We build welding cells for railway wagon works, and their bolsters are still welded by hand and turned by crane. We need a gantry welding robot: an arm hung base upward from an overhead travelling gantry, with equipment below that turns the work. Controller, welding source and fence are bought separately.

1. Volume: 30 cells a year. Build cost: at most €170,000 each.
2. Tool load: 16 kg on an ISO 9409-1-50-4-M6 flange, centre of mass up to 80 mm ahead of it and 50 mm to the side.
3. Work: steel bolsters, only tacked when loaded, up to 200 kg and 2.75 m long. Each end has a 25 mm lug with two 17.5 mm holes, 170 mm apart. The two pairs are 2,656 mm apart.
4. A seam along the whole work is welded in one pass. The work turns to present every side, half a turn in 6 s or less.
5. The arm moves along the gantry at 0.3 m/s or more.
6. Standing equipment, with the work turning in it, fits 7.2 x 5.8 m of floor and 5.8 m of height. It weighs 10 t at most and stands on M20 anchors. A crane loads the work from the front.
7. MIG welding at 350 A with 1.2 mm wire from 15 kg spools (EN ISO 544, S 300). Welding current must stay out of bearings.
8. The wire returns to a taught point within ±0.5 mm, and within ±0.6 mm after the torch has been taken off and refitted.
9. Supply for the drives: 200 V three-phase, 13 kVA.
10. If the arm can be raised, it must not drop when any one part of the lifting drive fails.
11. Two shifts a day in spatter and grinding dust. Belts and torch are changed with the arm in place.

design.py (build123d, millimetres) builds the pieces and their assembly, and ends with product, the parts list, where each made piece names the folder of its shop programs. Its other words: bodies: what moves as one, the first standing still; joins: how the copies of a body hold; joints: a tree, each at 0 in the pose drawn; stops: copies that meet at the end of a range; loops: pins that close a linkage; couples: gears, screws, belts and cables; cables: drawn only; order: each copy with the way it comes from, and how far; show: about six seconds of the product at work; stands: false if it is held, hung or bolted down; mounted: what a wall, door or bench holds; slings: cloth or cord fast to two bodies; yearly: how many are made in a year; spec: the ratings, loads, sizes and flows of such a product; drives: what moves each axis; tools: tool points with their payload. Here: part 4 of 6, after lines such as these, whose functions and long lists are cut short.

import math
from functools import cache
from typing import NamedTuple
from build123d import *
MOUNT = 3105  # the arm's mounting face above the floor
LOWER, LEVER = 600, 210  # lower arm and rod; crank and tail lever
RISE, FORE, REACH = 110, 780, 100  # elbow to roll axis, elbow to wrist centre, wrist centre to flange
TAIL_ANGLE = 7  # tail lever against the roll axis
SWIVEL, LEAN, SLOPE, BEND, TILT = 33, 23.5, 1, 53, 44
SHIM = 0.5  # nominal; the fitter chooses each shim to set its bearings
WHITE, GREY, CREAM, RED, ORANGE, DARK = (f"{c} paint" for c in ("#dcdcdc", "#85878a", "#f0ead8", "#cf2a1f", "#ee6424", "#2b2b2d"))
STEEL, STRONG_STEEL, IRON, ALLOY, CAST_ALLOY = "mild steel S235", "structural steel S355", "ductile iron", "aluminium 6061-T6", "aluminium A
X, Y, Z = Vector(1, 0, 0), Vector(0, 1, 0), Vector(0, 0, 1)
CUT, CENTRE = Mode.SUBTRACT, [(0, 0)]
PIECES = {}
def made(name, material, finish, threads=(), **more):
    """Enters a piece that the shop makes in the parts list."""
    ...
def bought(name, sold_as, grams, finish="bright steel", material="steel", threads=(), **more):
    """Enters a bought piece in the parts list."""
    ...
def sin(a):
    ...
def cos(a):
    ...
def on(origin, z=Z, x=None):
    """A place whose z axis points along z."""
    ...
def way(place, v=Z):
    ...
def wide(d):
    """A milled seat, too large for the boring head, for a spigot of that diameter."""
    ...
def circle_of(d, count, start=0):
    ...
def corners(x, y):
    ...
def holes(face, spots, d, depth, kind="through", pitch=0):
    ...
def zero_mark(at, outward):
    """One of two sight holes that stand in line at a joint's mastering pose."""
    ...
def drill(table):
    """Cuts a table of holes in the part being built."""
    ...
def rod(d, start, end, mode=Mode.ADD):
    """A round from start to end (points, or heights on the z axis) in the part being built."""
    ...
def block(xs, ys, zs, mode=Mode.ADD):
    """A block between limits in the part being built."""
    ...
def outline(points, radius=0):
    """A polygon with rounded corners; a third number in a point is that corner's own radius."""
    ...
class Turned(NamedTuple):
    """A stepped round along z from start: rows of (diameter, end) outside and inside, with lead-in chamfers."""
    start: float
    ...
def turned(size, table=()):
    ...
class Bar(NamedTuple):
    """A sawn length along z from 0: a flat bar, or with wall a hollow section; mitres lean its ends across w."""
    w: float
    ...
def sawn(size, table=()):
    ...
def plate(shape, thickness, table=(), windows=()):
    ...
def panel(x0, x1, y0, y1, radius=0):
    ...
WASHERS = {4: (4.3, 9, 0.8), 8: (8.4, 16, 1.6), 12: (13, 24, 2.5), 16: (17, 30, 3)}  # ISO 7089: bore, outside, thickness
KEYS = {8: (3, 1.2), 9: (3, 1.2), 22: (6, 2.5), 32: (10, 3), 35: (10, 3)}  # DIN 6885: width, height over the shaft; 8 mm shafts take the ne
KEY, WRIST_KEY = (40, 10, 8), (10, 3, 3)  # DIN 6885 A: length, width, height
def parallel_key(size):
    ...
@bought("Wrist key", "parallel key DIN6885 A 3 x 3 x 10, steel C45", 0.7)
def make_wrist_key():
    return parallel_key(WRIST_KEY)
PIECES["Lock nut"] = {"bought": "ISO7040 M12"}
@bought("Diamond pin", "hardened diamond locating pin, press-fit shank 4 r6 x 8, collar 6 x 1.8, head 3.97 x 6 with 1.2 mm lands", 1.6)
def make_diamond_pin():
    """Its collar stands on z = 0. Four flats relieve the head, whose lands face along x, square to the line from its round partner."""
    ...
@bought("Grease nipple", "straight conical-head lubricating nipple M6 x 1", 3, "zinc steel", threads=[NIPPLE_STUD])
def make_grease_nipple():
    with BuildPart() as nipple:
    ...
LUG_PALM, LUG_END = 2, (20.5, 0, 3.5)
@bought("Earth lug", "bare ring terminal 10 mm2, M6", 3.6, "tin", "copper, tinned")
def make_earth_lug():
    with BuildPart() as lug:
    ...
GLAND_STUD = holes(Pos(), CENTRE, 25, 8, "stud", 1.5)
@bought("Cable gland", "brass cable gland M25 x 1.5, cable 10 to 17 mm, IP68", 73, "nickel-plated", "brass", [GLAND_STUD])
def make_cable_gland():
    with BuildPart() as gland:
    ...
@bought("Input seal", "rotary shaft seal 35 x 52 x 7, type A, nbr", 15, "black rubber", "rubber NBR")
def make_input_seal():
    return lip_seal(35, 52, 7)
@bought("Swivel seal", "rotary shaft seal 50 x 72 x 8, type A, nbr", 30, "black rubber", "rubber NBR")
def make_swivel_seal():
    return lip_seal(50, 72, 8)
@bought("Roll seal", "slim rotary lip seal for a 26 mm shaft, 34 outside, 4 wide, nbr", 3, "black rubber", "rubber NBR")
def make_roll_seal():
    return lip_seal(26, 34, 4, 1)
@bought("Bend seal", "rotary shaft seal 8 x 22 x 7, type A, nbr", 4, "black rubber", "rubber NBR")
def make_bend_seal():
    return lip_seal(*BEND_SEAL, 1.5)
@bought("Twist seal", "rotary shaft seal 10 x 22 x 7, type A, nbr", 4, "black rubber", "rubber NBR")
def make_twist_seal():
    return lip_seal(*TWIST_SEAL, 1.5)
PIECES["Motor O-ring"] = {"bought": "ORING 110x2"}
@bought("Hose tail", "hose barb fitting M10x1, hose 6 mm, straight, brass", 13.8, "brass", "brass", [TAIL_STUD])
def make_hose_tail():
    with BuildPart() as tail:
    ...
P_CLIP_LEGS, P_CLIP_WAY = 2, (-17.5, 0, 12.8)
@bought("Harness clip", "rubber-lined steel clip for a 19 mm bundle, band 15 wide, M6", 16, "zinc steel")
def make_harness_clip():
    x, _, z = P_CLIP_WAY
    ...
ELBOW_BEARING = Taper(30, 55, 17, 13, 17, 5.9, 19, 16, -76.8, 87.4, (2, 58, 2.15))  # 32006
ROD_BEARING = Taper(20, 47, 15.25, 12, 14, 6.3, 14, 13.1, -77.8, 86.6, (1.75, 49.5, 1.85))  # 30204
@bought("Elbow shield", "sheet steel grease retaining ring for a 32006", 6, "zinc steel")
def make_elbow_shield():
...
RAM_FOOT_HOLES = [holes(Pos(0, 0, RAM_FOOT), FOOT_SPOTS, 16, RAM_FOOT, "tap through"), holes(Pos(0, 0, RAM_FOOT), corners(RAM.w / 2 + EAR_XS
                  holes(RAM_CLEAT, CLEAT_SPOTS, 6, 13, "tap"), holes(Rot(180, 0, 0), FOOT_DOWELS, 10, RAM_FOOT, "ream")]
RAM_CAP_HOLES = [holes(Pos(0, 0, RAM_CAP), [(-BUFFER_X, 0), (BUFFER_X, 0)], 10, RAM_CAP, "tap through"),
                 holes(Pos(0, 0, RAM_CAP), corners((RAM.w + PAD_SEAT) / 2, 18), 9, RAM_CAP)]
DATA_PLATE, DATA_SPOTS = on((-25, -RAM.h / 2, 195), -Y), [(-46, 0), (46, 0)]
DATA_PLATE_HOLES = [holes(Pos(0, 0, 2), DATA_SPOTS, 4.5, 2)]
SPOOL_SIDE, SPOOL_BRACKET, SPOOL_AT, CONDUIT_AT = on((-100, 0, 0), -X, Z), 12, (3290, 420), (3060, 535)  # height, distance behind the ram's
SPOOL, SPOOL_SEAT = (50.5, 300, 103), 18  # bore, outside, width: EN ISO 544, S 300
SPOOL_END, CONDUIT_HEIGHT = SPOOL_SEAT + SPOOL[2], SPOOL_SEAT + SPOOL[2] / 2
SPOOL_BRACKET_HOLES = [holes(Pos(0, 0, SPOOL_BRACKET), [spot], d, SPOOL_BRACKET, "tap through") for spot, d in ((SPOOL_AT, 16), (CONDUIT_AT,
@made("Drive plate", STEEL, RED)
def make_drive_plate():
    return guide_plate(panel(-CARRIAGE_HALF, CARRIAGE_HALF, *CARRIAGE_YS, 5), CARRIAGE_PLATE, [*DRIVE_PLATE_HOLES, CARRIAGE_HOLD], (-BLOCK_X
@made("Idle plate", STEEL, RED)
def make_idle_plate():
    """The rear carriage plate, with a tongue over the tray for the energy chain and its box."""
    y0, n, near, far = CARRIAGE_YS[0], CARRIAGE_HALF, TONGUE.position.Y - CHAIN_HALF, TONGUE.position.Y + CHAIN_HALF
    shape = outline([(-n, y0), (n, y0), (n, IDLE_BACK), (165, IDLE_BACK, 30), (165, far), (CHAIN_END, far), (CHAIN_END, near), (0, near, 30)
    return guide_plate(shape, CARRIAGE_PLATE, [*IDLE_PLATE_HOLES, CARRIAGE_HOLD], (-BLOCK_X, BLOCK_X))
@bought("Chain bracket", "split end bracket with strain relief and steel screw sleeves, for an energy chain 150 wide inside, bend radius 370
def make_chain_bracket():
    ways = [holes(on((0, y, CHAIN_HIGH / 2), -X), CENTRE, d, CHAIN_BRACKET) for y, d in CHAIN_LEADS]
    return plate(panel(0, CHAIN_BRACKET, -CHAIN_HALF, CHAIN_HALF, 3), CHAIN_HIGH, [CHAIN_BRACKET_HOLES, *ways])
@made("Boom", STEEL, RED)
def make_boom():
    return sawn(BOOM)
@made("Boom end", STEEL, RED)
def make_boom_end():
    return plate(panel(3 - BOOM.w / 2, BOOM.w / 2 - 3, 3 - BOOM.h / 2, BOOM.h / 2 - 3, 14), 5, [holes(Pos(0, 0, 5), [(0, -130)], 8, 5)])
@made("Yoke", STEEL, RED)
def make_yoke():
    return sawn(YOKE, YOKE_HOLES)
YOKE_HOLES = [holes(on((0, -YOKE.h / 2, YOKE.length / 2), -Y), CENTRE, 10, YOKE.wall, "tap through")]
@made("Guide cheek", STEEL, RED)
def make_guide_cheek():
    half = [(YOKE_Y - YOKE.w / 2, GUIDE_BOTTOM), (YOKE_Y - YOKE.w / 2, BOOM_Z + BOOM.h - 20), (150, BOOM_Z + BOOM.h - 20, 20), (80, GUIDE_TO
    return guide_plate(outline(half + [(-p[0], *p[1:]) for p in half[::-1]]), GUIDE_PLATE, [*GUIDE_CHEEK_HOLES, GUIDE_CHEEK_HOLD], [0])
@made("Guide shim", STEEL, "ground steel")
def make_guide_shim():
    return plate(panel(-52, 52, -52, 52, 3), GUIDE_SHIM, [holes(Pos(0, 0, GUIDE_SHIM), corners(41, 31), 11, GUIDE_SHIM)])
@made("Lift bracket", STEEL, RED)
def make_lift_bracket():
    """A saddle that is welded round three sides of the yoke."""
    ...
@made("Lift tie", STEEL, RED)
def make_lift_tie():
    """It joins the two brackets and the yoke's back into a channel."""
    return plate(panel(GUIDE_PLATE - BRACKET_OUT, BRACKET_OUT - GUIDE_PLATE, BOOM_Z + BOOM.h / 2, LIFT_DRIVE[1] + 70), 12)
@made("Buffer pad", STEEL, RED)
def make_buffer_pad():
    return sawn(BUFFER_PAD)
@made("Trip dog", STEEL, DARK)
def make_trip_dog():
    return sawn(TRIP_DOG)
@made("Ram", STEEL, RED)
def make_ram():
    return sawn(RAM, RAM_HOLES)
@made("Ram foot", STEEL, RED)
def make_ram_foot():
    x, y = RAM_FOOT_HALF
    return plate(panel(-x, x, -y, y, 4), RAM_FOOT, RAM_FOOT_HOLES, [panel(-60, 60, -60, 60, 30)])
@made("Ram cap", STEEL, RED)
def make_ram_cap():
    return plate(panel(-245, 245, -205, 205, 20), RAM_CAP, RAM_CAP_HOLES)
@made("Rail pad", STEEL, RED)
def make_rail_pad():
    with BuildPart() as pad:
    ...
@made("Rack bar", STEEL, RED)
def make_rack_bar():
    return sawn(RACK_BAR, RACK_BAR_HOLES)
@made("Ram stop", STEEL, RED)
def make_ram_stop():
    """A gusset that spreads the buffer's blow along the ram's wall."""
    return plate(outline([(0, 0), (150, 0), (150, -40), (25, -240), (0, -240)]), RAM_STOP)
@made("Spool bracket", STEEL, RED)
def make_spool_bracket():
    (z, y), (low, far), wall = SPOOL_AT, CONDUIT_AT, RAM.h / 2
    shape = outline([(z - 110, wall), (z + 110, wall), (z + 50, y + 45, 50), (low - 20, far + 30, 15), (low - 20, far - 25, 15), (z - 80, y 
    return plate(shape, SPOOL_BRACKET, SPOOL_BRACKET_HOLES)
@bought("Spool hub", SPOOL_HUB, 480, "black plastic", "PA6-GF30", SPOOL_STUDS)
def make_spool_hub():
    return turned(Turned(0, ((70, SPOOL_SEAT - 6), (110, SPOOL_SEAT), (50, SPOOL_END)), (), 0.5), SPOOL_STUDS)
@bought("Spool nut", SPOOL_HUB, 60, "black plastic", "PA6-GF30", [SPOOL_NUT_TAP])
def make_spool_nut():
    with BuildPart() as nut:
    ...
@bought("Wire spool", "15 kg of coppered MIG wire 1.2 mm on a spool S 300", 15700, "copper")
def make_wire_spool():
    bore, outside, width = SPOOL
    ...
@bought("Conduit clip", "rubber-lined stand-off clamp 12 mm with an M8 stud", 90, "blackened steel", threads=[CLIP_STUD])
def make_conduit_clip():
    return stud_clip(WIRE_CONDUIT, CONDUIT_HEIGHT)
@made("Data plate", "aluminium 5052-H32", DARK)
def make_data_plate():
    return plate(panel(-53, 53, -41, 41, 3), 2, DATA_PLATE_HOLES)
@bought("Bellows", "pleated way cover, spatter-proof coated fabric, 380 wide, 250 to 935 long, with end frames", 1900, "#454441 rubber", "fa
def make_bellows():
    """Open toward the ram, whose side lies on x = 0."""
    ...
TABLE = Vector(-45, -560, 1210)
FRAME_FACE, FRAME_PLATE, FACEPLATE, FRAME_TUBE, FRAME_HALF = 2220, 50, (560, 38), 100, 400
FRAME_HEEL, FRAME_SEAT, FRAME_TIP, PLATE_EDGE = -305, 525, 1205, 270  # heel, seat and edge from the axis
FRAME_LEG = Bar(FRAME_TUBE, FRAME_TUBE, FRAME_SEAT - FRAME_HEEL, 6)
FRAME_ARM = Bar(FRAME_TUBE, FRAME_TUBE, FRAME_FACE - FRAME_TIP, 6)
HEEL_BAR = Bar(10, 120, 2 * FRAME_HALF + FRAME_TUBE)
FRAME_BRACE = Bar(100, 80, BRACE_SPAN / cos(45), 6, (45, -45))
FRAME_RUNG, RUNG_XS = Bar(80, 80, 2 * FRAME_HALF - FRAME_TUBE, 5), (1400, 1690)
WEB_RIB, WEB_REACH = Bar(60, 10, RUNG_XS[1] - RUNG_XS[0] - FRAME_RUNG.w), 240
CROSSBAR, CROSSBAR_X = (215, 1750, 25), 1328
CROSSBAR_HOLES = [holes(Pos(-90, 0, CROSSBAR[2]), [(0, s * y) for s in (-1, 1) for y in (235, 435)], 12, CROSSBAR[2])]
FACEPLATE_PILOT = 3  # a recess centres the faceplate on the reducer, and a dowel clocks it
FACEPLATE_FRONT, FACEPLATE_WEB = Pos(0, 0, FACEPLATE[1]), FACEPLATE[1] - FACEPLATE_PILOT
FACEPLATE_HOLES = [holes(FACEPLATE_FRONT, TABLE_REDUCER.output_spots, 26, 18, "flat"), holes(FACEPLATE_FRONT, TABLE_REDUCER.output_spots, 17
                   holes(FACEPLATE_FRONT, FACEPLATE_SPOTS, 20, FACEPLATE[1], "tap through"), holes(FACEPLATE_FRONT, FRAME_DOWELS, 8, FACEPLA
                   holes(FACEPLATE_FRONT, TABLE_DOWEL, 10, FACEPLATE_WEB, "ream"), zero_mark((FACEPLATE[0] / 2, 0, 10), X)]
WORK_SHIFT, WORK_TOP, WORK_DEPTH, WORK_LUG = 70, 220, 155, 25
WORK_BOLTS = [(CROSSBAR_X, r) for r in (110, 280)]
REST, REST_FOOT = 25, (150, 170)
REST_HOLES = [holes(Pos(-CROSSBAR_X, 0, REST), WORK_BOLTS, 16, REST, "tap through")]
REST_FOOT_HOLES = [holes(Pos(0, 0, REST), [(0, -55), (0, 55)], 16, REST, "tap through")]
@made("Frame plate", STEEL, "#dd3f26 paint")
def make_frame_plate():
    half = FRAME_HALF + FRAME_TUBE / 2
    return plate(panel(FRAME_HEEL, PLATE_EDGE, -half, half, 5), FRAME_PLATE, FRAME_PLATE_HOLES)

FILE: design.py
@made("Frame leg", STEEL, ORANGE)
def make_frame_leg():
    return sawn(FRAME_LEG)


@made("Frame arm", STEEL, ORANGE)
def make_frame_arm():
    return sawn(FRAME_ARM)


@made("Frame brace", STEEL, ORANGE)
def make_frame_brace():
    return sawn(FRAME_BRACE)


@made("Frame rung", STEEL, ORANGE)
def make_frame_rung():
    return sawn(FRAME_RUNG)


@made("Frame cap", STEEL, ORANGE)
def make_frame_cap():
    half = FRAME_TUBE / 2 - 1
    return plate(panel(-half, half, -half, half, 11), SHEET)


@made("Heel bar", STEEL, ORANGE)
def make_heel_bar():
    return sawn(HEEL_BAR)


@made("Frame web", STEEL, DARK)
def make_frame_web():
    return plate(panel(-WEB_RIB.length / 2, WEB_RIB.length / 2, 2, WEB_REACH), 10)


@made("Web rib", STEEL, ORANGE)
def make_web_rib():
    return sawn(WEB_RIB)


@made("Frame gusset", STEEL, ORANGE)
def make_frame_gusset():
    return plate(outline([(0, 0), (85, 0), (85, 12), (12, 70), (0, 70)]), 10)


@made("Lifting eye", STEEL, ORANGE)
def make_lifting_eye():
    with BuildSketch() as eye:
        Circle(100)
        Circle(62, mode=CUT)
        split(bisect_by=Plane.YZ)
    return plate(eye.sketch, 20)


@made("Crossbar", STEEL, "#4a4c52 paint")
def make_crossbar():
    w, n, t = CROSSBAR
    with BuildSketch() as slots:
        with Locations((0, -640), (0, 640)):
            SlotOverall(420, 18, rotation=90)
        SlotOverall(580, 18, rotation=90)
    return plate(panel(-w / 2, w / 2, -n / 2, n / 2, 3), t, CROSSBAR_HOLES, [slots.sketch])


@made("Rest foot", STEEL, DARK)
def make_rest_foot():
    return plate(panel(-REST_FOOT[0] / 2, REST_FOOT[0] / 2, -REST_FOOT[1] / 2, REST_FOOT[1] / 2, 5), REST, REST_FOOT_HOLES)


@made("Work rest", STEEL, DARK)
def make_work_rest():
    return plate(panel(-55, 55, 70, FRAME_SEAT - CROSSBAR[2] - REST), REST, REST_HOLES)


@made("Faceplate", STEEL, DARK)
def make_faceplate():
    return turned(Turned(0, (FACEPLATE,), (), 0), [*FACEPLATE_HOLES, holes(Rot(180, 0, 0), CENTRE, wide(TABLE_REDUCER.output), FACEPLATE_PILOT, "flat")])


@bought("Bolster", "customer's tacked steel bolster", 175000, "#a9a9ad paint", prop=True)
def make_bolster():
    """The work: a fish-bellied box girder, along x, its web facing +z."""
    half = [(275, 450, 60), (715, 235, 60), (960, 235, 20), (1000, 275, 20), (1190, 275, 20), (1165, 100, 20), (1000, 100, 20), (965, 55, 20), (730, 50, 60), (275, 145, 60)]
    with BuildPart() as work:
        web = Pos(WORK_SHIFT, 0, WORK_TOP) * outline(half + [(-x, *p) for x, *p in half[::-1]])
        extrude(web, WORK_DEPTH, dir=-Z)
        extrude(Pos(0, 0, -12) * offset(web, -12, mode=Mode.PRIVATE), WORK_DEPTH - 24, dir=-Z, mode=CUT)
        for s in (-1, 1):
            block((WORK_SHIFT + s * 1140, s * (CROSSBAR_X + 45)), (65, 325), (WORK_TOP - WORK_LUG, WORK_TOP))
            block((WORK_SHIFT + s * 760, WORK_SHIFT + s * 890), (35, 250), (WORK_TOP - WORK_DEPTH + 5, WORK_TOP - 5))
        face = Pos(WORK_SHIFT, 0, WORK_TOP)
        drill([holes(face, [(0, 280)], 162, WORK_DEPTH), holes(face, [(-390, 240), (390, 240)], 68, WORK_DEPTH),
               holes(Pos(0, 0, WORK_TOP), [(s * x, r) for s in (-1, 1) for x, r in WORK_BOLTS], 17.5, WORK_LUG)])
    return work.part


# pedestals: cross plates are drawn round the axis, lengthwise plates from the middle of the span and the floor
# Each frame is 800 N m out of balance, so each pedestal has a reducer and a braked servo of its own, and the two run in step
SPINDLE_FACE, FRONT_PLATE = FRAME_FACE + FRAME_PLATE + FACEPLATE_WEB, 25
FRONT_SEAT, FRONT_SEAT_D = 22, TABLE_REDUCER.flange + 3  # the reducer's seat and pilot are cut in one set-up on the welded pedestal
PEDESTAL_FRONT, PEDESTAL_BACK, PEDESTAL_HALF, PEDESTAL_TOP, PEDESTAL_WALL = SPINDLE_FACE + TABLE_REDUCER.seat - FRONT_SEAT, 3140, 330, 1555, 12
BULKHEAD_X, BULKHEAD, LID = SPINDLE_FACE + 690, 20, 10
PEDESTAL_IN = PEDESTAL_HALF - PEDESTAL_WALL
WINDOW = (2425, 2890, 480, 925)
WINDOW_XS, WINDOW_ZS = ((low - 16, (low + high) // 2, high + 16) for low, high in (WINDOW[:2], WINDOW[2:]))
WINDOW_SPOTS = [(x, z) for x in WINDOW_XS for z in WINDOW_ZS if (x, z) != (WINDOW_XS[1], WINDOW_ZS[1])]
BACK_ZS, CABLE_HOLE_Z = (150, 790, 1430), 100
CABLE_SPOTS = [(y, CABLE_HOLE_Z - TABLE.Z) for y in (40, -40)]  # motor cable and welding return
TABLE_MOTOR_AT = (0, -TABLE_BELT.centres)
INPUT_BEARING = (35, 117, 92, 12, 44)  # bore, square, bolt pitch, bolt, height; UCF207
UNIT_FOOT = 18
SIDE_HOLES = [holes(on((PEDESTAL_BACK, 0, PEDESTAL_WALL / 2), X), [(z, 0) for z in BACK_ZS], 6, 12, "tap")]
WINDOW_SIDE_HOLES = [*SIDE_HOLES, holes(Pos(0, 0, PEDESTAL_WALL), WINDOW_SPOTS, 6, PEDESTAL_WALL, "tap through")]
WINDOW_FRAME_HOLES = [holes(Pos(0, 0, SHEET), WINDOW_SPOTS, 6.6, SHEET)]
BACK_HOLES = [holes(Pos(0, 0, SHEET), [(s * (PEDESTAL_HALF - PEDESTAL_WALL / 2), z - TABLE.Z) for s in (-1, 1) for z in BACK_ZS], 6.6, SHEET),
              holes(Pos(0, 0, SHEET), CABLE_SPOTS, 25, SHEET)]
LID_XS = (PEDESTAL_FRONT + FRONT_PLATE / 2, BULKHEAD_X + BULKHEAD / 2)
LID_HOLES = [holes(Pos(0, 0, LID), [(x, s * 250) for x in LID_XS for s in (-1, 1)], 11, LID)]


def lid_taps(thickness):
    return holes(on((0, PEDESTAL_TOP - TABLE.Z, thickness / 2), Y), [(-250, 0), (250, 0)], 10, 18, "tap")


def unit_spots(unit):
    return corners(unit[2] / 2, unit[2] / 2)


GLAND_TAP = holes(Pos(0, 0, BULKHEAD), CABLE_SPOTS, GLAND_STUD.d, BULKHEAD, "tap through", GLAND_STUD.pitch)
PEDESTAL_EARTH = holes(on((PEDESTAL_BACK - 100, -PEDESTAL_HALF - 50, SOLE), Z, -Y), CENTRE, 6, 13, "tap")
# A jack screw beside each anchor sets the two axes level and in line; the soles are then packed and drawn down
PEDESTAL_JACKS = holes(Pos(0, 0, SOLE), [(x, s * (PEDESTAL_HALF + 40)) for x in (PEDESTAL_FRONT + 55, PEDESTAL_BACK - 55) for s in (-1, 1)], 16, SOLE, "tap through")
HEAD_PLATE_HOLES = [lid_taps(FRONT_PLATE), holes(Pos(0, 0, FRONT_SEAT), TABLE_REDUCER.case_spots, 12, FRONT_SEAT, "tap through"), zero_mark((0, FACEPLATE[0] / 2 + 5, 0), -Z)]
HEAD_PLATE_HOLD = holes(Pos(0, 0, FRONT_PLATE), circle_of(420, 4, 45), 8, FRONT_PLATE)  # for milling
HEAD_BULKHEAD_HOLES = [lid_taps(BULKHEAD), holes(Pos(0, 0, BULKHEAD), unit_spots(INPUT_BEARING), 12, BULKHEAD, "tap through"), GLAND_TAP]
BRUSH_AT, BRUSH_TIP = Pos(0, -263, FRONT_PLATE), SPINDLE_FACE + FACEPLATE_PILOT - PEDESTAL_FRONT - FRONT_PLATE
BRUSH_BOX, BRUSH_AIR, BRUSH_FOOT, BRUSH_TERMINAL, BRUSH_SPOTS = (30, 17.5), 6, 8, (0, 0, 85), [(-18, 0), (18, 0)]
INSULATOR, INSULATOR_Y, INSULATOR_SPOTS = Bar(25, 50, 130), -55, [(-50, 0), (50, 0)]
INSULATOR_TOP = on((INSULATOR.w / 2, 0, INSULATOR.length / 2), X, Z)
INSULATOR_HOLES = [holes(INSULATOR_TOP, INSULATOR_SPOTS, 9, INSULATOR.w), holes(INSULATOR_TOP, BRUSH_SPOTS, 8, 14, "tap")]
INSULATOR_TAPS = holes(BRUSH_AT * Pos(0, INSULATOR_Y), INSULATOR_SPOTS, 8, 17, "tap")
BRUSH_HOLES = holes(Pos(0, INSULATOR_Y, INSULATOR.w + BRUSH_FOOT), BRUSH_SPOTS, 9, BRUSH_FOOT)
INPUT_SHAFT = Turned(COUPLING_ZS[2], ((34.96, 770),), (), 0)
KEY_FLOOR, KEY_ZS = 12.5, (INPUT_SHAFT.start + 21, 736)  # the first seat runs out at the shaft's end


def cross_plate(thickness, table, opening, windows=()):
    bore = holes(Pos(0, 0, thickness), CENTRE, opening, thickness)
    return plate(panel(-PEDESTAL_IN, PEDESTAL_IN, SOLE - TABLE.Z, PEDESTAL_TOP - TABLE.Z), thickness, [*table, bore], windows)


@made("Pedestal sole", STEEL, CREAM)
def make_pedestal_sole():
    anchors = holes(Pos(0, 0, SOLE), [(x, s * (PEDESTAL_HALF + 40)) for x in (PEDESTAL_FRONT, PEDESTAL_BACK) for s in (-1, 1)], 24, SOLE)
    return plate(panel(PEDESTAL_FRONT - 50, PEDESTAL_BACK + 50, -PEDESTAL_HALF - 80, PEDESTAL_HALF + 80, 20), SOLE, [anchors, PEDESTAL_EARTH, PEDESTAL_JACKS])


def brush_window():
    x, y = (half + BRUSH_AIR for half in BRUSH_BOX)
    return Pos(0, BRUSH_AT.position.Y) * panel(-x, x, -y, y, BRUSH_AIR)


@made("Headstock plate", STEEL, CREAM)
def make_headstock_plate():
    seat = holes(Pos(0, 0, FRONT_PLATE), CENTRE, FRONT_SEAT_D, FRONT_PLATE - FRONT_SEAT, "flat")
    return cross_plate(FRONT_PLATE, [*HEAD_PLATE_HOLES, HEAD_PLATE_HOLD, INSULATOR_TAPS, seat], wide(TABLE_REDUCER.body), [brush_window()])


@made("Headstock bulkhead", STEEL, CREAM)
def make_headstock_bulkhead():
    with BuildSketch() as slots:  # the motor slides 15 up to take the belt, and up to 5 down to tension it
        for (x, y), width in (((0, 0), TABLE_MOTOR.spigot + 1.7), *((spot, 14.5) for spot in TABLE_MOTOR.spots)):
            with Locations((x, y + TABLE_MOTOR_AT[1] + 5)):
                SlotCenterToCenter(20, width, rotation=90)
    return cross_plate(BULKHEAD, HEAD_BULKHEAD_HOLES, 50, [slots.sketch])


@made("Pedestal side", STEEL, CREAM)
def make_pedestal_side():
    return plate(panel(PEDESTAL_FRONT, PEDESTAL_BACK, SOLE, PEDESTAL_TOP), PEDESTAL_WALL, SIDE_HOLES)


@made("Window side", STEEL, CREAM)
def make_window_side():
    return plate(panel(PEDESTAL_FRONT, PEDESTAL_BACK, SOLE, PEDESTAL_TOP), PEDESTAL_WALL, WINDOW_SIDE_HOLES, [panel(*WINDOW, 8)])


@made("Window frame", STEEL, CREAM)
def make_window_frame():
    return plate(panel(*(v + s * 32 for v, s in zip(WINDOW, (-1, 1, -1, 1))), 4), SHEET, WINDOW_FRAME_HOLES, [panel(*WINDOW, 8)])


@made("Pedestal lid", STEEL, CREAM)
def make_pedestal_lid():
    return plate(panel(PEDESTAL_FRONT - 8, PEDESTAL_BACK + SHEET, -PEDESTAL_HALF, PEDESTAL_HALF, 3), LID, LID_HOLES)


@made("Pedestal back", STEEL, CREAM)
def make_pedestal_back():
    return plate(panel(-PEDESTAL_HALF - 3, PEDESTAL_HALF + 3, SOLE + 10 - TABLE.Z, PEDESTAL_TOP - TABLE.Z, 3), SHEET, BACK_HOLES)


@bought("Door grommet", "rubber grommet for a 25 mm hole, 25 x 16, 3 mm panel", 4, "black rubber", "rubber", flexible=True)
def make_door_grommet():
    return turned(Turned(-SHEET - 2, ((27, -SHEET), (BACK_HOLES[1].d, 0), (31, 3)), ((16, 3),), 0.4))


@made("Input shaft", "steel C45", "bright steel")
def make_input_shaft():
    with BuildPart() as shaft:
        add(turned(INPUT_SHAFT))
        for seat in key_seats():
            extrude(on((KEY_FLOOR, 0, 0), X, Z) * seat, KEY[2], dir=X, mode=CUT)
    return shaft.part


def key_seats():
    with BuildSketch() as seats:
        for z, run_out in zip(KEY_ZS, (12, 0)):
            with Locations((z - run_out / 2, 0)):
                SlotOverall(KEY[0] + run_out, KEY[1])
    return seats.faces()


@bought("Parallel key", "parallel key DIN 6885 A, 10 x 8 x 40", 24)
def make_parallel_key():
    return parallel_key(KEY)


@bought("Earth brush", "sprung copper-graphite brush in its holder, 400 A welding return", 1300, "brass", "brass")
def make_earth_brush():
    (x, y), end = BRUSH_BOX, BRUSH_TERMINAL[2] - 25
    with BuildPart() as brush:
        extrude(Pos(0, 0, INSULATOR.w) * panel(-x, x, INSULATOR_Y - 15, 0, 6), BRUSH_FOOT)
        extrude(Pos(0, 0, end) * panel(-x, x, -y, y, 3), BRUSH_TIP + 4 - end)
        block((5 - x, x - 5), (5 - y, y - 5), (BRUSH_TIP, 0))
        rod(20, end, BRUSH_TERMINAL)
        drill([BRUSH_HOLES])
    return brush.part


@made("Brush insulator", "phenolic laminate", "#7a4a2a plastic")
def make_brush_insulator():
    return sawn(INSULATOR, INSULATOR_HOLES)


def flange_housing(unit):
    bore, square, _, bolt, high = unit
    with BuildPart() as housing:
        extrude(panel(-square / 2, square / 2, -square / 2, square / 2, 14), UNIT_FOOT)
        rod(0.78 * square, 0, 0.72 * high)
        rod(1.4 * bore + 0.06, 0, high, CUT)
        drill([holes(Pos(0, 0, UNIT_FOOT), unit_spots(unit), bolt + 2, UNIT_FOOT)])
    return housing.part


def flange_insert(unit):
    return turned(Turned(3, ((1.4 * unit[0], unit[4]),), ((unit[0], unit[4]),)), [insert_tap(unit)])


def insert_tap(unit):
    return holes(on((0.7 * unit[0], 0, unit[4] - 6), X), CENTRE, 8, 0.2 * unit[0] + 0.5, "tap through")


@bought("Input bearing housing", "square four-bolt ball bearing unit for a 35 mm shaft", 1200, "#3b5b46 paint", "cast iron")
def make_input_bearing_housing():
    return flange_housing(INPUT_BEARING)


@bought("Input bearing insert", "square four-bolt ball bearing unit for a 35 mm shaft", 300, threads=[insert_tap(INPUT_BEARING)])
def make_input_bearing_insert():
    return flange_insert(INPUT_BEARING)


# ---------------------------------------------------------------- putting it together
PLACES, BODIES, JOINS, JOINTS, COUPLES, DRIVES = {}, {"frame": []}, [], [], [], []


def body_of(copy):
    return next(body for body, copies in BODIES.items() if copy in copies)

class Bench:
    """A group that is built aside. Each copy put on it gets its place, its body, its joins and its step of the order."""

    def __init__(self, name):
        self.name, self.steps = name, []

    def step(self, names, come, travel, **more):
        self.steps.append({"put": names, "from": [round(v, 5) for v in come], "travel": travel, **more} if self.steps else {"put": names})

    @staticmethod
    def enter(piece, body, place):
        PLACES.setdefault(piece, []).append(place)
        BODIES.setdefault(body, []).append(name := f"{piece}-{len(PLACES[piece])}")
        return name

    def put(self, piece, body, place, come=Z, travel=80, **joins):
        """come: the way it comes from, in its own coordinates."""
        self.step([name := self.enter(piece, body, place)], way(place, come), travel)
        for kind, others in joins.items():
            JOINS.extend([name, other, kind] for other in ([others] if isinstance(others, str) else others))
        return name

    def unit(self, parts, come=Z, travel=80):
        """The parts (piece, body, place) of one bought unit."""
        self.step(names := [self.enter(*part) for part in parts], way(parts[0][2], come), travel)
        return names

    def washers(self, body, frame, row, d, lift=0):
        """A washer on each of a row of holes; returns the height of their tops."""
        PIECES[piece := f"Washer M{d}"] = {"bought": f"ISO7089 M{d}"}
        self.step([self.enter(piece, body, frame * p * Pos(0, 0, lift)) for p in row.places], way(frame * row.places[0]), 25)
        return lift + WASHERS[d][2]

    def earth(self, body, frame, row):
        """An earth lug under a screw of its own, on bare metal."""
        self.put("Earth lug", body, frame * row.places[0], Z, 20)
        self.screws(body, frame, row, 6, 12, LUG_PALM)

    def screws(self, body, frame, row, d, length, lift=0, kind="Cap screw", clear=5, sidestep=0, washer=False, **more):
        """A screw in each of a row of holes, its head lift above the mouth; with sidestep, each comes in from its own side."""
        if washer:
            lift = self.washers(body, frame, row, d, lift)
        piece = f"{kind} M{d}x{length}"
        standard = {"Cap screw": "ISO4762", "Button screw": "ISO7380", "Hexagon bolt": "ISO4017", "Set screw": "ISO4026"}[kind]
        PIECES[piece] = {"bought": f"{standard} M{d}x{length}"}
        names = [self.enter(piece, body, frame * p * Pos(0, 0, lift)) for p in row.places]
        axis, mouths = way(frame * row.places[0]), [(frame * p).position for p in row.places]
        if sidestep:
            middle = sum(mouths, Vector()) / len(mouths)
            self.steps += [{"put": [name], "path": [list(axis * (length + clear)), list((mouth - middle).normalized() * sidestep)]} for name, mouth in zip(names, mouths)]
        else:
            self.step(names, axis, length + clear, **more)

    def dowel(self, body, mouth, d, length, depth, seat):
        PIECES[piece := f"Dowel {d}x{length}"] = {"bought": f"ISO2338 {d}x{length}"}
        self.put(piece, body, mouth * Pos(0, 0, -depth), press=seat)

    def guide(self, piece, body, track, spots, blocks):
        """A rail with its blocks, which are then pushed aside to reach the screws under them."""
        bar, *names = self.unit([(piece, body, track), *(("Guide block", "carriage", track * Pos(x)) for x in blocks)])
        under = [spot for spot in spots if any(abs(spot[0] - x) < RAIL_PITCH for x in blocks)]
        aside = {name: list(way(track, X) * -2.5 * RAIL_PITCH) for name in names}
        for row, more in (([spot for spot in spots if spot not in under], {}), (under, {"aside": aside})):
            self.screws(body, track, holes(Pos(), row, 9, 0), 8, 30, RAIL_HEIGHT - RAIL_SINK, clear=25, **more)
            plugs = [self.enter("Rail plug", body, track * Pos(*spot, RAIL_HEIGHT - RAIL_PLUG[1])) for spot in row]
            self.step(plugs, way(track), 25, **more)
            JOINS.extend([copy, bar, "press"] for copy in plugs)

    def set_screw(self, body, frame, row, length, tip):
        """A set screw in each of a hub's radial holes, its tip that far from the axis."""
        for mouth in row.places:
            self.screws(body, frame, row._replace(places=[mouth]), row.d, length, tip + length - math.hypot(mouth.position.X, mouth.position.Y), "Set screw")

    def bearing(self, name, place, housing, inner_body, parts=("outer ring", "inner ring"), come=Z):
        outer, inner = self.unit([(f"{name} {parts[0]}", body_of(housing), place), (f"{name} {parts[1]}", inner_body, place)], come, 30)
        JOINS.append([outer, housing, "press"])
        return inner

    def shaft_bearing(self, place, shaft, body, come, travel):
        """A small bearing of the wrist: pressed on its shaft, it slides in its seat."""
        _, inner = self.unit([("Shaft bearing outer ring", "forearm", place), ("Shaft bearing inner ring", body, place)], come, travel)
        JOINS.append([inner, shaft, "press"])

    def fit(self, group, come, travel):
        GROUPS.append({"group": group.name, "steps": group.steps})
        self.step([f"@{group.name}"], come, travel)


GROUPS = []
for name, sold_as, grams in (("Shaft bearing", "BEARING 688", None), ("Tip bearing", "BEARING 685", None),
                             ("Bend bearing", "thin section bearing 70 x 86 x 8, radial, 7.5 kN static, sealed, clearance C3", 45), ("Cheek bearing", "thin section bearing 40 x 52 x 7, radial, 3.4 kN, sealed, clearance C3", 16)):
    for part in ("outer ring", "inner ring"):
        PIECES[f"{name} {part}"] = {"bought": sold_as, **({"grams": grams, "material": "bearing steel", "finish": "ground steel"} if grams else {})}


def raceway(size, balls, gap=0):
    """Where a ball bearing's rings meet."""
    bore, outside, width = size
    land, track = (bore + k * (outside - bore) + 2 * gap for k in (0.32, 0.6))
    return ((land, 0.3 * width - gap), (track, 0.7 * width + gap), (land, width)) if balls else ((land, width),)


def make_outer_ring(size, balls=False):
    return turned(Turned(0, (size[1:],), raceway(size, balls, 0.03), 0.15))


def make_inner_ring(size, balls=False):
    return turned(Turned(0, raceway(size, balls), (size[::2],), 0.15))


def joint(name, parent, body, place, travel=None, kind="hinge", **more):
    """A joint on the z axis of place."""
    JOINTS.append({"name": name, "type": kind, "on": parent, "moves": body, "at": list(place.position), "axis": [round(v, 6) for v in way(place)],
                   **({"range": list(travel)} if travel else {}), **more})


def follower(body, parent, place, drive, between, **how):
    """A shaft on a hinge of its own that is geared to another joint."""
    joint(body, parent, body, place)
    COUPLES.append({"follows": body, "drive": drive, "between": between, **how})


def driven(name, motor, rated, peak, speed, **more):
    DRIVES.append({"joint": name, "by": motor, "rated": rated, "peak": peak, "speed": speed, "brake": True, **more})


def motor_screws(m):
    return holes(on((0, 0, -m.flange), -Z, Y), m.spots, m.hole, m.flange)


# the links' frames
BASE = Pos(0, 0, MOUNT) * Rot(180, 0, 0)
HEAD = Pos(0, 0, MOUNT) * Rot(0, 0, SWIVEL)
ARM = HEAD * Pos(SHOULDER) * Rot(0, 90 - LEAN, 0)
CRANK = HEAD * Pos(SHOULDER) * Rot(0, SLOPE - TAIL_ANGLE, 0)
DRAWN_ANGLE = 90 - LEAN - SLOPE + TAIL_ANGLE  # between crank and lower arm
ROD = CRANK * Pos(LEVER) * Rot(0, DRAWN_ANGLE, 0)
CASING = ARM * Pos(LOWER) * Rot(0, SLOPE + LEAN - 90, 0)
FOREARM = CASING * Pos(-FORE, 0, -RISE)
WRIST = FOREARM * Rot(0, 180 - BEND, 0)
TWIST = WRIST * on((0, 0, 0), X, -Z)
TOOL = TWIST * Pos(0, 0, REACH)
TORCH_AT = TOOL * Pos(TORCH_ARM.length - ARM_HEEL, 0, SHOCK_LENGTH + TORCH_ARM.w / 2) * Rot(0, -TORCH_LEAN, 0) * Pos(SADDLE_DEPTH)
FEEDER = CASING * Pos(*FEEDER_AT, SHELF_Z)
NEAR_CHEEK = HEAD * on((0, -CHEEK_OUT, 0), -Y)
ABOUT_Y = on((0, 0, 0), Y)
WORK = on(TABLE, (0, -sin(TILT), cos(TILT)))
TRAY_AT = on((TRAY_START, TRAY_Y, POST_TOP + POST.w), X)
CARRIAGE_BOX, CHAIN_AT = Pos(0, TRAY_Y, BOOM_Z), Pos(CHAIN_END, TRAY_Y, TRAY_FLOOR)
cell = Bench("cell")


def build_tower(x):
    at, put = Pos(x), lambda piece, place, come=Z, **joins: cell.put(piece, "frame", at * place, come, 200, **joins)
    sole = put("Tower sole", Pos())
    sides = [put("Plinth side", on((x0, 0, SOLE), X), Y, weld=sole) for x0 in (-PLINTH_HALF, PLINTH_HALF - PLINTH_WALL)]
    front = put("Plinth front", Pos(0, PLINTH_YS[0], PLINTH_TOP - SOLE) * Rot(PLINTH_SLOPE.get_angle(Y), 0, 0) * Pos(0, 0, -PLINTH_WALL), weld=sides)
    back = put("Plinth back", on((0, PLINTH_YS[1], SOLE), -Y), Y, weld=[sole, *sides])
    top = put("Plinth top", Pos(0, 0, PLINTH_TOP - SOLE), weld=[*sides, back, front])
    posts = [[put("Post", Pos(s * POST_X, y, PLINTH_TOP), weld=top) for s in (-1, 1)] for y in POST_YS]
    for y, pair in zip(POST_YS, posts):
        put("Cross tube", on((-CROSS_TUBE.length / 2, y, POST_TOP - POST.w / 2 - 4), X), Y, weld=pair)
    put("Cross tie", on((-CROSS_TIE.length / 2, POST_YS[1], TIE_Z), X), X, weld=posts[1])
    tubes = []
    for s, pair in zip((-1, 1), zip(*posts)):
        put("Side tie", on((s * POST_X, POST_YS[0] + POST.w / 2, TIE_Z), Y), X * s, weld=pair)
        tubes.append(put("Side tube", on((s * POST_X, CAP_FRONT + POST.w, POST_TOP + POST.w / 2), Y), -Y, weld=pair))
    cap = put("Cap tube", on((-TOWER_WIDTH / 2, CAP_FRONT + POST.w / 2, POST_TOP + POST.w / 2), X), Y, weld=tubes)
    for s, tube, post in zip((-1, 1), tubes, posts[0]):
        put("Tower gusset", on((s * TOWER_WIDTH / 2 - PLINTH_WALL * (s < 0), CAP_FRONT, POST_TOP), X), Z * s, weld=[cap, tube, post])
    for y in BEAM_YS:
        put("Cap plate", Pos(0, y, TOWER_TOP - CAP), weld=tubes + [cap] * (y == BEAM_YS[0]))
    cell.earth("frame", at, TOWER_EARTH)
    return tubes


def lay_bed(name, place):
    bed = Bench(name)
    copy = bed.put("Rail bed", "frame", place)
    for row in BED_JACKS:
        bed.screws("frame", place, row, 10, 30, 30 - GROUT - row.depth, "Set screw")
    cell.fit(bed, Z, 200)
    for row, length in zip(BED_SCREWS, (45, 50)):
        cell.screws("frame", place, row, 10, length)
    return copy


def build_gantry():
    tubes = [tube for x in TOWERS for tube in build_tower(x)]
    for name, y in zip(("front beam", "rear beam"), BEAM_YS):
        beam, face = Bench(name), Pos(0, y, BEAM_TOP)
        foot, web, top = (on((BEAM_START, y, z), X) for z in (TOWER_TOP + FLANGE.h / 2, TOWER_TOP + BEAM_DEPTH / 2, BEAM_TOP - FLANGE.h / 2))
        last = beam.put("Beam web", "frame", web, Y, weld=beam.put("Foot flange", "frame", foot))
        flange = beam.put("Rail flange", "frame", top, Y, weld=last)
        stops = [face * on((s * (STOP_X + END_STOP.w / 2), 0, 0), Z, X * -s) for s in (-1, 1)]
        for s, stop in zip((-1, 1), stops):
            beam.put("End stop", "frame", stop, weld=flange)
            if name == "rear beam":
                beam.put("Trip dog", "frame", face * Pos(s * (TRAVEL - RUN_OUT + TRIP + TRIP_DOG.w / 2), DOG_OFFSET), weld=flange)
        cell.fit(beam, Z, 200)
        cell.screws("frame", foot, FOOT_FLANGE_HOLES[0], 16, 40, kind="Hexagon bolt", washer=True)
        if name == "front beam":
            cell.screws("frame", web, WEB_HOLES[1], 8, 16)
        beds = [lay_bed(f"{name}'s bed {k}", face * bed) for k, bed in enumerate(BEDS, 1)]
        grout = cell.enter("Grout", "frame", face)
        cell.steps.append({"put": [grout], "in_place": "poured"})
        JOINS.extend([grout, other, "glue"] for other in (flange, *beds))
        cell.guide("Travel rail", "frame", face * Pos(0, 0, GROUT + RAIL_SEAT), TRAVEL_RAIL_SPOTS, (-BLOCK_X, BLOCK_X))
        for stop in stops:
            cell.put("Buffer", "frame", stop * END_STOP_HOLES[0].places[0])
    cell.put("Travel rack", "frame", place := Pos(0, BEAM_YS[0], BEAM_TOP) * RACK_START)
    cell.screws("frame", place, rack_holes(TRAVEL_RACK_SPOTS)[0], 10, 45, clear=16)
    hood = Bench("hood")
    shell = hood.put("Hood", "frame", Pos())
    angles = [on((HOOD_XS[1] - SHEET, y + s * WEB.w / 2, HOOD_ANGLE_Z), Y * s) for s, y in zip((-1, 1), BEAM_YS)]
    for s, y, angle in zip((-1, 1), HOOD_YS, angles):
        hood.put("Hood angle", "frame", angle, X, weld=hood.put("Hood end", "frame", on((0, y + SHEET * (s > 0), 0), -Y), Z * -s, weld=shell))
    cell.fit(hood, -X, 400)
    for angle in angles:
        cell.screws("frame", angle, HOOD_ANGLE_HOLES[0], 8, 16)
    cell.put("Cable tray", "frame", TRAY_AT, Y, 700, weld=tubes)
    fit_box(cell, "Service box", "frame", TRAY_AT * TRAY_BOX, SERVICE_BOX)


def fit_pinion(bench, body, place):
    wheel = bench.put("Rack pinion", body, place)
    bench.set_screw(body, place, RACK_PINION_HOLES[0], 8, 16 + KEYS[32][1])
    bench.put("Pinion cap", body, place * Pos(0, 0, RACK_PINION.end))
    bench.screws(body, place, holes(Pos(0, 0, RACK_PINION.end), CENTRE, 12, 0), 12, 30, PINION_CAP)
    return wheel


def lift_brake(place, track):
    brake = Bench("lift brake")
    brake.unit([("Lift brake housing", "carriage", place), ("Lift brake rotor", "brake pinion", place)])
    wheel = fit_pinion(brake, "brake pinion", place)
    cell.fit(brake, -way(place), 130)
    cell.screws("carriage", place, holes(on((0, 0, -GEARBOX_FLANGE), -Z), GEARBOX_SPOTS, 11, 0), 10, 30, clear=-BRAKE_ZS[0])
    follower("brake pinion", "carriage", place, "lift", [wheel, track], ratio=-math.degrees(1 / RACK_PINION.radius))


def rack_drive(name, body, gearbox, track):
    """Motor, gearbox and pinion."""
    drive, motor = Bench(f"{name} drive"), gearbox * Pos(0, 0, -GEARBOX_LENGTH)
    _, output, sleeve = drive.unit([("Gearbox housing", body, gearbox), ("Gearbox output", f"{name} pinion", gearbox), ("Gearbox input", f"{name} rotor", gearbox)])
    wheel = fit_pinion(drive, f"{name} pinion", gearbox)
    servo = drive.unit([("Main motor", body, motor * Rot(0, 0, 180)), ("Main rotor", f"{name} rotor", motor)], -Z)
    drive.screws(body, motor, motor_screws(MAIN_MOTOR), 8, 25)
    cell.fit(drive, -way(gearbox), 130)
    cell.screws(body, gearbox, holes(on((0, 0, -GEARBOX_FLANGE), -Z), GEARBOX_SPOTS, 11, 0), 10, 30, sidestep=18)
    follower(f"{name} pinion", body, gearbox, name, [wheel, track], ratio=math.degrees(1 / RACK_PINION.radius))
    follower(f"{name} rotor", body, motor, f"{name} pinion", [sleeve, output], ratio=32, unit=True)
    driven(name, servo, 6800, 12500, 350)  # 8.3 N m x 32 x 0.92 on a 36 mm radius; the gearbox limits the peak


def build_carriage():
    frame = Bench("carriage")
    seats = [Pos(0, y, BOOM_Z - CARRIAGE_PLATE) for y in BEAM_YS]
    booms = [on((s * BOOM_X, BOOM_FRONT, BOOM_Z + BOOM.h / 2), Y, -X) for s in (-1, 1)]
    tubes = [frame.put("Boom", "carriage", booms[0])]
    yokes = [frame.put("Yoke", "carriage", on((-YOKE.length / 2, s * YOKE_Y, BOOM_Z + BOOM.h / 2), X), weld=tubes[0]) for s in (-1, 1)]
    tubes.append(frame.put("Boom", "carriage", booms[1], -X, weld=yokes))
    for boom, tube in zip(booms, tubes):
        frame.put("Boom end", "carriage", boom * Pos(0, 0, -5), -Z, weld=tube)
        frame.put("Boom end", "carriage", boom * Pos(0, 0, BOOM.length), weld=tube)
    cheeks = [on((s * GUIDE_X, 0, 0), X * s, Y * s) for s in (-1, 1)]
    for s, cheek in zip((-1, 1), cheeks):
        side_plate = frame.put("Guide cheek", "carriage", cheek, Y, 500, weld=yokes)
        frame.put("Buffer pad", "carriage", on((s * BUFFER_X, -BUFFER_PAD.length / 2, GUIDE_TOP + BUFFER_PAD.h / 2), Y), -Y, weld=side_plate)
    for piece, seat in zip(("Drive plate", "Idle plate"), seats):
        frame.put(piece, "carriage", seat, -Z, weld=tubes)
    brackets = [frame.put("Lift bracket", "carriage", on((x, 0, 0), X), Y, 300, weld=yokes[1]) for x in (BRACKET_OUT - GUIDE_PLATE, -BRACKET_OUT)]
    frame.put("Lift tie", "carriage", on((0, YOKE_Y + YOKE.w / 2, 0), Y, -X), weld=[yokes[1], *brackets])
    for place in (seats[1] * TRAVEL_SWITCH, cheeks[1] * LIFT_SWITCH):
        fit_box(frame, "Limit switch", "carriage", place, LIMIT_SWITCH, 10)
    frame.put("Buffer", "carriage", PLACES["Yoke"][1] * YOKE_HOLES[0].places[0])
    fit_box(frame, "Service box", "carriage", CARRIAGE_BOX, SERVICE_BOX, 12)
    frame.earth("carriage", seats[1], CARRIAGE_EARTH)
    fit_cleat(frame, "carriage", seats[0] * CARRIAGE_CLEAT)
    for seat in seats:
        for x in (-BLOCK_X, BLOCK_X):
            cell.put("Guide shim", "carriage", seat * on((x, 0, GUIDE_SEAT[1] - GUIDE_SHIM), Z, Y))
    cell.fit(frame, Z, 400)
    for seat in seats:
        cell.screws("carriage", seat, IDLE_PLATE_HOLES[0], 10, 60)
    for body, place in (("frame", CHAIN_AT), ("carriage", CHAIN_AT * Pos(0, 0, CHAIN_RISE))):
        cell.put("Chain bracket", body, place)
        cell.screws(body, place, CHAIN_BRACKET_HOLES, 6, 60)
    joint("travel", "frame", "carriage", on((0, BEAM_YS[0], BEAM_TOP + GROUT + RAIL_SEAT + RAIL_HEIGHT), X), (-TRAVEL, TRAVEL), "slide", after={"lift": LIFT[1] - RUN_OUT, "swivel": -SWIVEL})
    rack_drive("travel", "carriage", on((0, BEAM_YS[0] + TRAVEL_DRIVE[1], BOOM_Z), -Z, -Y), "Travel rack-1")

    ram = Bench("ram")
    tube = ram.put("Ram", "ram", Pos(0, 0, RAM_BOTTOM))
    foot = ram.put("Ram foot", "ram", Pos(0, 0, MOUNT), -Z, weld=tube)
    for s in (-1, 1):
        ram.put("Rail pad", "ram", on((s * (RAM.w + RAIL_PAD.w) / 2, 0, RAM_TOP - LIFT_RAIL), Z, X * s), X, weld=tube)
    for s in (1, -1):
        ram.put("Rack bar", "ram", Pos(s * (RACK_OUT - RACK_BAR.w / 2), (RAM.h + RACK_BAR.h) / 2, LIFT_RACK_Z), Y, weld=tube)
    for end, s in zip(LIFT, (1, -1)):
        y, z, _ = LIFT_SWITCH.position
        ram.put("Trip dog", "ram", on(((RAM.w + TRIP_DOG.w) / 2, y, z - end - s * (RUN_OUT - TRIP)), Z * s), X, weld=tube)
    ram.put("Ram stop", "ram", on((-RAM_STOP / 2, RAM.h / 2, BOOM_Z - BUFFER_HEIGHT - LIFT[1]), X), X, weld=tube)
    ram.put("Spool bracket", "ram", SPOOL_SIDE, Y, weld=tube)
    fit_cleat(ram, "ram", Pos(0, 0, MOUNT) * RAM_CLEAT)
    for mouth in RAM_FOOT_HOLES[3].places:
        ram.dowel("ram", Pos(0, 0, MOUNT) * mouth, 10, 32, 20, foot)
    for s in (1, -1):
        ram.put("Lift rack", "ram", place := on((s * RACK_OUT, RAM.h / 2 + LIFT_RACK_LINE, LIFT_RACK_Z + RACK_LENGTH * (s > 0)), X * s, Z * -s), Y)
        ram.screws("ram", place, rack_holes(RACK_SPOTS)[0], 10, 45, clear=16)
    ram.put("Data plate", "ram", label := Pos(0, 0, RAM_BOTTOM) * DATA_PLATE)
    ram.screws("ram", label, DATA_PLATE_HOLES[0], 4, 12, kind="Button screw")
    for s in (-1, 1):
        ram.guide("Lift rail", "ram", on((s * (RAM.w / 2 + PAD_SEAT), 0, RAIL_Z), X * s, Z), LIFT_RAIL_SPOTS, [z - RAIL_Z for z in GUIDE_ZS])
    cell.fit(ram, -Z, 800)
    for cheek in cheeks:
        for z in GUIDE_ZS[::-1]:
            cell.put("Guide shim", "carriage", cheek * Pos(0, z, GUIDE_SEAT[1] - GUIDE_SHIM), -Y, z - GUIDE_BOTTOM + 100)
        cell.screws("carriage", cheek, GUIDE_CHEEK_HOLES[0], 10, 40)
    cap = Bench("ram cap")
    cap.put("Ram cap", "ram", Pos(0, 0, RAM_TOP))
    for mouth in RAM_CAP_HOLES[0].places:
        cap.put("Buffer", "ram", Pos(0, 0, RAM_TOP - RAM_CAP) * mouth * Rot(180, 0, 0))
    cell.fit(cap, Z, 100)
    cell.screws("ram", Pos(0, 0, RAM_TOP), RAM_CAP_HOLES[1], 8, 35)
    for s, cheek in zip((-1, 1), cheeks):
        cell.put("Bellows", "ram", on((s * RAM.w / 2, 0, RAM_BOTTOM), Z, X * s), X)
        cell.screws("carriage", cheek, GUIDE_CHEEK_HOLES[1], 5, 12, BELLOWS_FRAME)
    cell.screws("ram", Pos(0, 0, MOUNT), RAM_FOOT_HOLES[1], 5, 12, BELLOWS_FRAME)
    hub, clip = (SPOOL_SIDE * row.places[0] for row in SPOOL_BRACKET_HOLES)
    for piece, z in (("Spool hub", 0), ("Wire spool", SPOOL_SEAT), ("Spool nut", SPOOL_END)):
        cell.put(piece, "ram", hub * Pos(0, 0, z), Z, 140)
    cell.put("Conduit clip", "ram", clip)
    joint("lift", "carriage", "ram", Pos(0, 0, RAIL_Z), LIFT, "slide", after={"elbow pivot": 20})
    rack_drive("lift", "carriage", on((BRACKET_OUT, *LIFT_DRIVE), -X, -Y), "Lift rack-1")
    lift_brake(on((-BRACKET_OUT, *LIFT_DRIVE), X, -Y), "Lift rack-2")


def pivot(bench, size, fork, body, place):
    """The pin, both caps and their screws in a fork, on the z axis of place."""
    cap, screw = (ELBOW_CAP, 10) if size == "Elbow" else (ROD_CAP, 8)
    bench.put(f"{size} pin", body, place, -Z, 220)
    for end in (place, place * Rot(180, 0, 0)):
        bench.put(f"{size} shim", body, end * Pos(0, 0, cap.outer[0][1] - SHIM), Z, 10)
        bench.put(f"{size} cap", body, end, press=fork)
        bench.screws(body, end, holes(Pos(), CENTRE, screw, 0), screw, 30, cap.inner[1][1])


def pivot_bearings(bench, size, eye, body, place):
    b, half, spacer = (ELBOW_BEARING, LUG_HALF, ELBOW_SPACER) if size == "Elbow" else (ROD_BEARING, EYE_HALF, ROD_SPACER)
    bench.put(f"{size} spacer", body, place * Pos(0, 0, -spacer[2] / 2), Z, 160)
    for end in (place, place * Rot(180, 0, 0)):
        bench.put(f"{size} circlip", body_of(eye), end * Pos(0, 0, half - b.width), Z, 30)
        bench.bearing(f"{size} bearing", end * Pos(0, 0, half - b.width), eye, body, ("cup", "cone"))
        bench.put(f"{size} shield", body, end * Pos(0, 0, half), Z, 20)

def build_shoulder(arm):
    head = arm.put("Head", "head", HEAD)
    arm.put("Swivel seal", "head", HEAD * Pos(0, 0, MOTOR_SEAT), -Z, press=head)
    case, carrier = HEAD * on((0, 0, -DECK[1]), -Z), BASE * Pos(0, 0, DECK[1])
    ring, _, centre = arm.unit([("Swivel reducer case", "head", case), ("Swivel reducer carrier", "ram", carrier), ("Swivel reducer centre gear", "swivel input", case)], -Z)
    arm.screws("head", HEAD, HEAD_HOLES[0], 10, 40, SWIVEL_REDUCER.back - SWIVEL_REDUCER.seat)
    base = Bench("base")
    casting = base.put("Base", "ram", BASE)
    base.put("Cable tube", "ram", BASE, press=casting)
    base.put("Stop pin", "ram", BASE * BASE_STOP.places[0], press=casting)
    arm.put("Stop sleeve", "head", stop := HEAD * HEAD_STOP.places[0], press=arm.put("Stop pin", "head", stop, press=head))
    arm.dowel("head", HEAD * HEAD_TRIP.places[0], 12, 80, HEAD_TRIP.depth - 1.5, head)
    arm.put("Link buffer", "head", HEAD * SHOULDER_STOP)
    arm.fit(base, Z, 150)
    arm.screws("ram", BASE, BASE_HOLES[2], 12, 40)
    for mouth in OVERRUN_TAPS.places:
        arm.put("Overrun switch", "ram", BASE * mouth, Z, 100)
    for body, frame, row in (("ram", BASE, BASE_EARTH), ("ram", BASE, FOOT_EARTH), ("head", HEAD, HEAD_EARTH)):
        arm.earth(body, frame, row)
    drive, motor = Bench("swivel motor"), HEAD * SWIVEL_MOTOR
    shaft = motor * Rot(0, 0, -90)
    servo = drive.unit([("Main motor", "head", shaft), ("Main rotor", "swivel rotor", shaft)])
    wheel = drive.put("Swivel pinion", "swivel rotor", shaft)
    drive.set_screw("swivel rotor", shaft, SWIVEL_PINION_HOLES[0], 6, 11 + KEYS[22][1])
    arm.put("Motor O-ring", "head", motor * Pos(0, 0, 0.75), -Z)
    arm.fit(drive, -Z, 120)
    arm.screws("head", motor, motor_screws(MAIN_MOTOR), 8, 25)
    grease_ports(arm, "head", HEAD, SWIVEL_GREASE)
    arm.put("Harness cleat", "ram", BASE * LOOP_CLEAT)
    arm.screws("ram", BASE * LOOP_CLEAT, LOOP_CLEAT_HOLES, 6, 80)
    arm.put("Harness clamp", "head", place := HEAD * on((0, 0, MOTOR_SEAT), -Z, -X))
    arm.screws("head", place, HARNESS_HOLES, 5, 20)
    arm.put("Harness clip", "head", HEAD * HEAD_CLIP.places[0], Z, 30)
    arm.screws("head", HEAD, HEAD_CLIP, 6, 12, P_CLIP_LEGS)
    for row in MOTOR_WAYS:
        arm.put("Cheek grommet", "head", HEAD * row.places[0], snap=head)
    fit_cleat(arm, "head", HEAD * HEAD_CLEAT)
    joint("swivel", "ram", "head", Pos(0, 0, MOUNT + HUB_FACE), (-170 - SWIVEL, 170 - SWIVEL))
    follower("swivel input", "head", Pos(0, 0, MOUNT + HUB_FACE), "swivel", [centre, ring], ratio=36, unit=True)
    follower("swivel rotor", "head", motor, "swivel input", [wheel, centre], ratio=-CENTRE_GEAR.teeth / SWIVEL_PINION.teeth)
    driven("swivel", servo, 890, 2400, 120)  # 8.3 N m x 4 x 36 x 0.75

    for name, link, body, frame, s in (("shoulder", "Lower arm", "lower arm", ARM, 1), ("elbow", "Crank", "crank", CRANK, -1)):
        rotor, axis = f"{name} rotor", on((0, s * OUTPUT_Y, 0), Y * s)
        case, carrier = HEAD * Pos(SHOULDER) * axis, frame * axis
        arm.put(link, body, frame, X, 300)
        _, output = arm.unit([("Arm reducer case", "head", case), ("Arm reducer carrier", body, carrier)])
        arm.screws(body, carrier, ARM_CARRIER_HOLES[0], 12, 70, -ARM_CARRIER_HOLES[1].depth)
        adapter = Bench(f"{name} adapter")
        adapter.put("Input seal", "head", case * Pos(0, 0, 87) * Rot(180, 0, 0), -Z, press=adapter.put("Motor adapter", "head", case))
        arm.fit(adapter, way(case), 80)
        arm.screws("head", case, ADAPTER_HOLES[0], 8, 75)
        drive, motor = Bench(f"{name} motor"), case * on((0, 0, ADAPTER_FACE), -Z)
        servo = drive.unit([("Main motor", "head", motor * Rot(0, 0, 90 * s)), ("Main rotor", rotor, motor)])
        gear = drive.put("Arm reducer input gear", rotor, case, -Z)
        drive.screws(rotor, motor, SHAFT_END, 6, 40, 27)
        arm.fit(drive, way(case), 100)
        arm.screws("head", motor, motor_screws(MAIN_MOTOR), 8, 25)
        grease_ports(arm, "head", case, ADAPTER_HOLES[2])
        if s > 0:
            # In its rearmost 15 degrees the controller keeps the included angle over 145, so that the rod passes the swivel motor
            joint(name, "head", body, frame * ABOUT_Y, (LEAN - 90, LEAN + 150), after={"lift": LIFT[1] - RUN_OUT, "swivel": 90 - SWIVEL, "elbow pivot": -75})
            driven(name, servo, 780, 1960, 120)  # the reducer's rating; 8.3 N m x 129 x 0.78 ahead of it
        else:
            joint(name, "head", body, frame * ABOUT_Y)  # the crank turns by the sum of shoulder and elbow pivot
            driven("elbow pivot", servo, 780, 1960, 120, **{"with": "shoulder"})
        follower(rotor, "head", frame * Pos(0, s * CHEEK_OUT) * ABOUT_Y, name, [gear, output], ratio=129, unit=True)


def grease_ports(bench, body, frame, row):
    """A nipple in the first port, and a vent plug in the second."""
    bench.put("Grease nipple", body, frame * row.places[0], Z, 20)
    bench.screws(body, frame, row._replace(places=row.places[1:]), 6, 6, kind="Set screw")


def build_wrist(forearm):
    wrist, bend, far, near = Bench("wrist"), WRIST * ABOUT_Y, FOREARM * ABOUT_Y, FOREARM * on((0, 0, 0), -Y)
    cross, spin = WRIST * on((0, 0, 0), -Y), WRIST * on((0, 0, 0), X, -Y) * Rot(0, 0, 180 / MITRE.teeth)
    housing = wrist.put("Wrist housing", "wrist", WRIST)
    for _, ports in (BEND_GREASE, BEVEL_GREASE):
        grease_ports(wrist, "wrist", WRIST, ports)
    wrist.bearing("Bend bearing", bend * Pos(0, 0, WRIST_HALF - BEND_BEARING[2]), housing, "forearm")
    wrist.bearing("Cheek bearing", cross * Pos(0, 0, WRIST_HALF - CHEEK_BEARING[2]), housing, "forearm")
    wrist.bearing("Tip bearing", bend * Pos(0, 0, CUP_FLOOR - 1), housing, "bend input")
    gears, seat = Bench("twist reducer"), Pos(0, 0, TWIST_SEAT)
    _, output, shaft = gears.unit([("Twist reducer housing", "wrist", TWIST * seat), ("Twist reducer output", "flange", TWIST * seat), ("Twist reducer input", "twist input", spin * seat)])
    gears.put("Twist hub", "twist input", spin, -Z)
    gears.screws("twist input", spin * seat, TWIST_UNIT.input_taps, 3, 8, 4)
    gears.put("Wrist key", "twist input", spin * MITRE_KEY, Z, 20)
    wheel = gears.put("Bevel gear", "twist input", spin, -Z)
    gears.set_screw("twist input", spin, MITRE_TAP, 5, MITRE_BORE / 2)
    wrist.fit(gears, way(TWIST), 80)
    wrist.screws("wrist", WRIST, WRIST_HOLES[0], 3, 12, TWIST_UNIT.thick)
    flange = wrist.put("Tool flange", "flange", TWIST)
    wrist.screws("flange", TWIST, TOOL_FLANGE_HOLES[1], 3, 12)
    wrist.dowel("flange", TWIST * TOOL_FLANGE_HOLES[3].places[0], 6, 12, 7, flange)
    forearm.fit(wrist, way(TWIST), 140)

    forearm.put("Bend cartridge", "forearm", far)
    forearm.screws("forearm", far, CARTRIDGE_SCREWS, 4, 12)
    forearm.put("Friction shim", "wrist", bend * Pos(0, 0, CUP_FLOOR))
    cup = forearm.put("Flexspline", "wrist", bend * Pos(0, 0, SPLINE_SEAT))
    forearm.screws("wrist", WRIST, WRIST_HOLES[1], 3, 10, FRICTION_SHIM + CUP_BOSS)
    forearm.put("Circular spline", "forearm", far * Pos(0, 0, SPLINE_SEAT))
    plug = Bench("wave generator")
    spindle = plug.put("Bend shaft", "bend input", far)
    plug.put("Wrist key", "bend input", far * GENERATOR_KEY, Z, 20)
    generator = plug.put("Wave generator", "bend input", far * Pos(0, 0, SPLINE_SEAT))
    plug.set_screw("bend input", far * Pos(0, 0, SPLINE_SEAT), GENERATOR_TAP, 6, GENERATOR_BORE / 2)
    plug.shaft_bearing(far * Pos(0, 0, 56), spindle, "bend input", Z, 30)
    forearm.fit(plug, way(far), 80)
    cap = forearm.put("Bend cap", "forearm", far, Z, 50)
    forearm.screws("forearm", far, BEND_CAP_HOLES[0], 3, 25)
    forearm.put("Bend seal", "forearm", far * SEAL_BACK, -Z, 30, press=cap)

    cartridge = Bench("twist cartridge")
    spindle = cartridge.put("Twist shaft", "twist shaft", cross)
    cartridge.shaft_bearing(near * Pos(0, 0, 56), spindle, "twist shaft", -Z, 60)
    cartridge.put("Twist seal", "forearm", near * SEAL_BACK, -Z, 30, press=cartridge.put("Twist cartridge", "forearm", near, -Z))
    cartridge.shaft_bearing(near * Pos(0, 0, MITRE_BACK), spindle, "twist shaft", -Z, 30)
    cartridge.put("Wrist key", "twist shaft", cross * MITRE_KEY, Z, 20)
    mate = cartridge.put("Bevel gear", "twist shaft", cross, -Z)
    cartridge.set_screw("twist shaft", cross, MITRE_TAP, 5, MITRE_BORE / 2)
    forearm.put("Cartridge shim", "forearm", near * Pos(0, 0, FLOOR_Y))
    forearm.fit(cartridge, way(near), 80)
    forearm.screws("forearm", near, CARTRIDGE_SCREWS, 4, 12)

    joint("bend", "forearm", "wrist", far, (BEND - 135, BEND + 135))
    joint("twist", "wrist", "flange", TWIST * seat, (-350, 350))
    follower("bend input", "forearm", far * Pos(0, 0, FLOOR_Y), "bend", [generator, cup], ratio=-80, unit=True)
    follower("twist input", "wrist", TWIST * seat, "twist", [shaft, output], ratio=-50, unit=True)
    follower("twist shaft", "wrist", near * Pos(0, 0, GAP_Y), "twist input", [mate, wheel], ratio=-1)
    for name, b, face, clock, body, rating in (("bend", BEND_BELT, far, far, "bend input", (34, 74, 330)), ("twist", TWIST_BELT, near, cross, "twist shaft", (16, 34, 500))):
        drive, rotor, motor = Bench(f"{name} motor"), f"{name} rotor", face * Pos(b.centres, 0, FLOOR_Y)
        drive.put("Motor plate", "forearm", motor)
        servo = drive.unit([("Wrist motor", "forearm", motor), ("Wrist rotor", rotor, motor)], -Z)
        drive.screws("forearm", motor, motor_screws(WRIST_MOTOR), 4, 10)
        pulleys = [drive.put("Motor pulley", rotor, place := face * Pos(b.centres, 0, PULLEY_Y))]
        drive.set_screw(rotor, place, b.tap(0), 5, b.bore / 2)
        forearm.fit(drive, way(face), 150)
        forearm.screws("forearm", motor, holes(Pos(), MOTOR_PLATE_SPOTS, 4, 0), 4, 12, MOTOR_PLATE, washer=True)
        forearm.put("Wrist key", body, clock * PULLEY_KEY, Z, 20)
        wheel = Bench(f"{name} pulley")
        pulleys.append(wheel.put("Wrist pulley", body, place := clock * Pos(0, 0, PULLEY_Y)))
        wheel.set_screw(body, place, b.tap(1), 5, b.bore / 2)
        forearm.fit(wheel, way(face), 40)
        loop = forearm.put(f"{name.title()} belt", "forearm", face * Pos(b.centres, 0, PULLEY_Y + b.middle) * Rot(0, 0, 180))
        follower(rotor, "forearm", motor, body, pulleys, belt=loop)
        driven(name, servo, *rating, **({"with": "bend"} if name == "twist" else {}))  # 0.48 N m x 1.33 x ratio x 0.68, or the reducer's rating if less
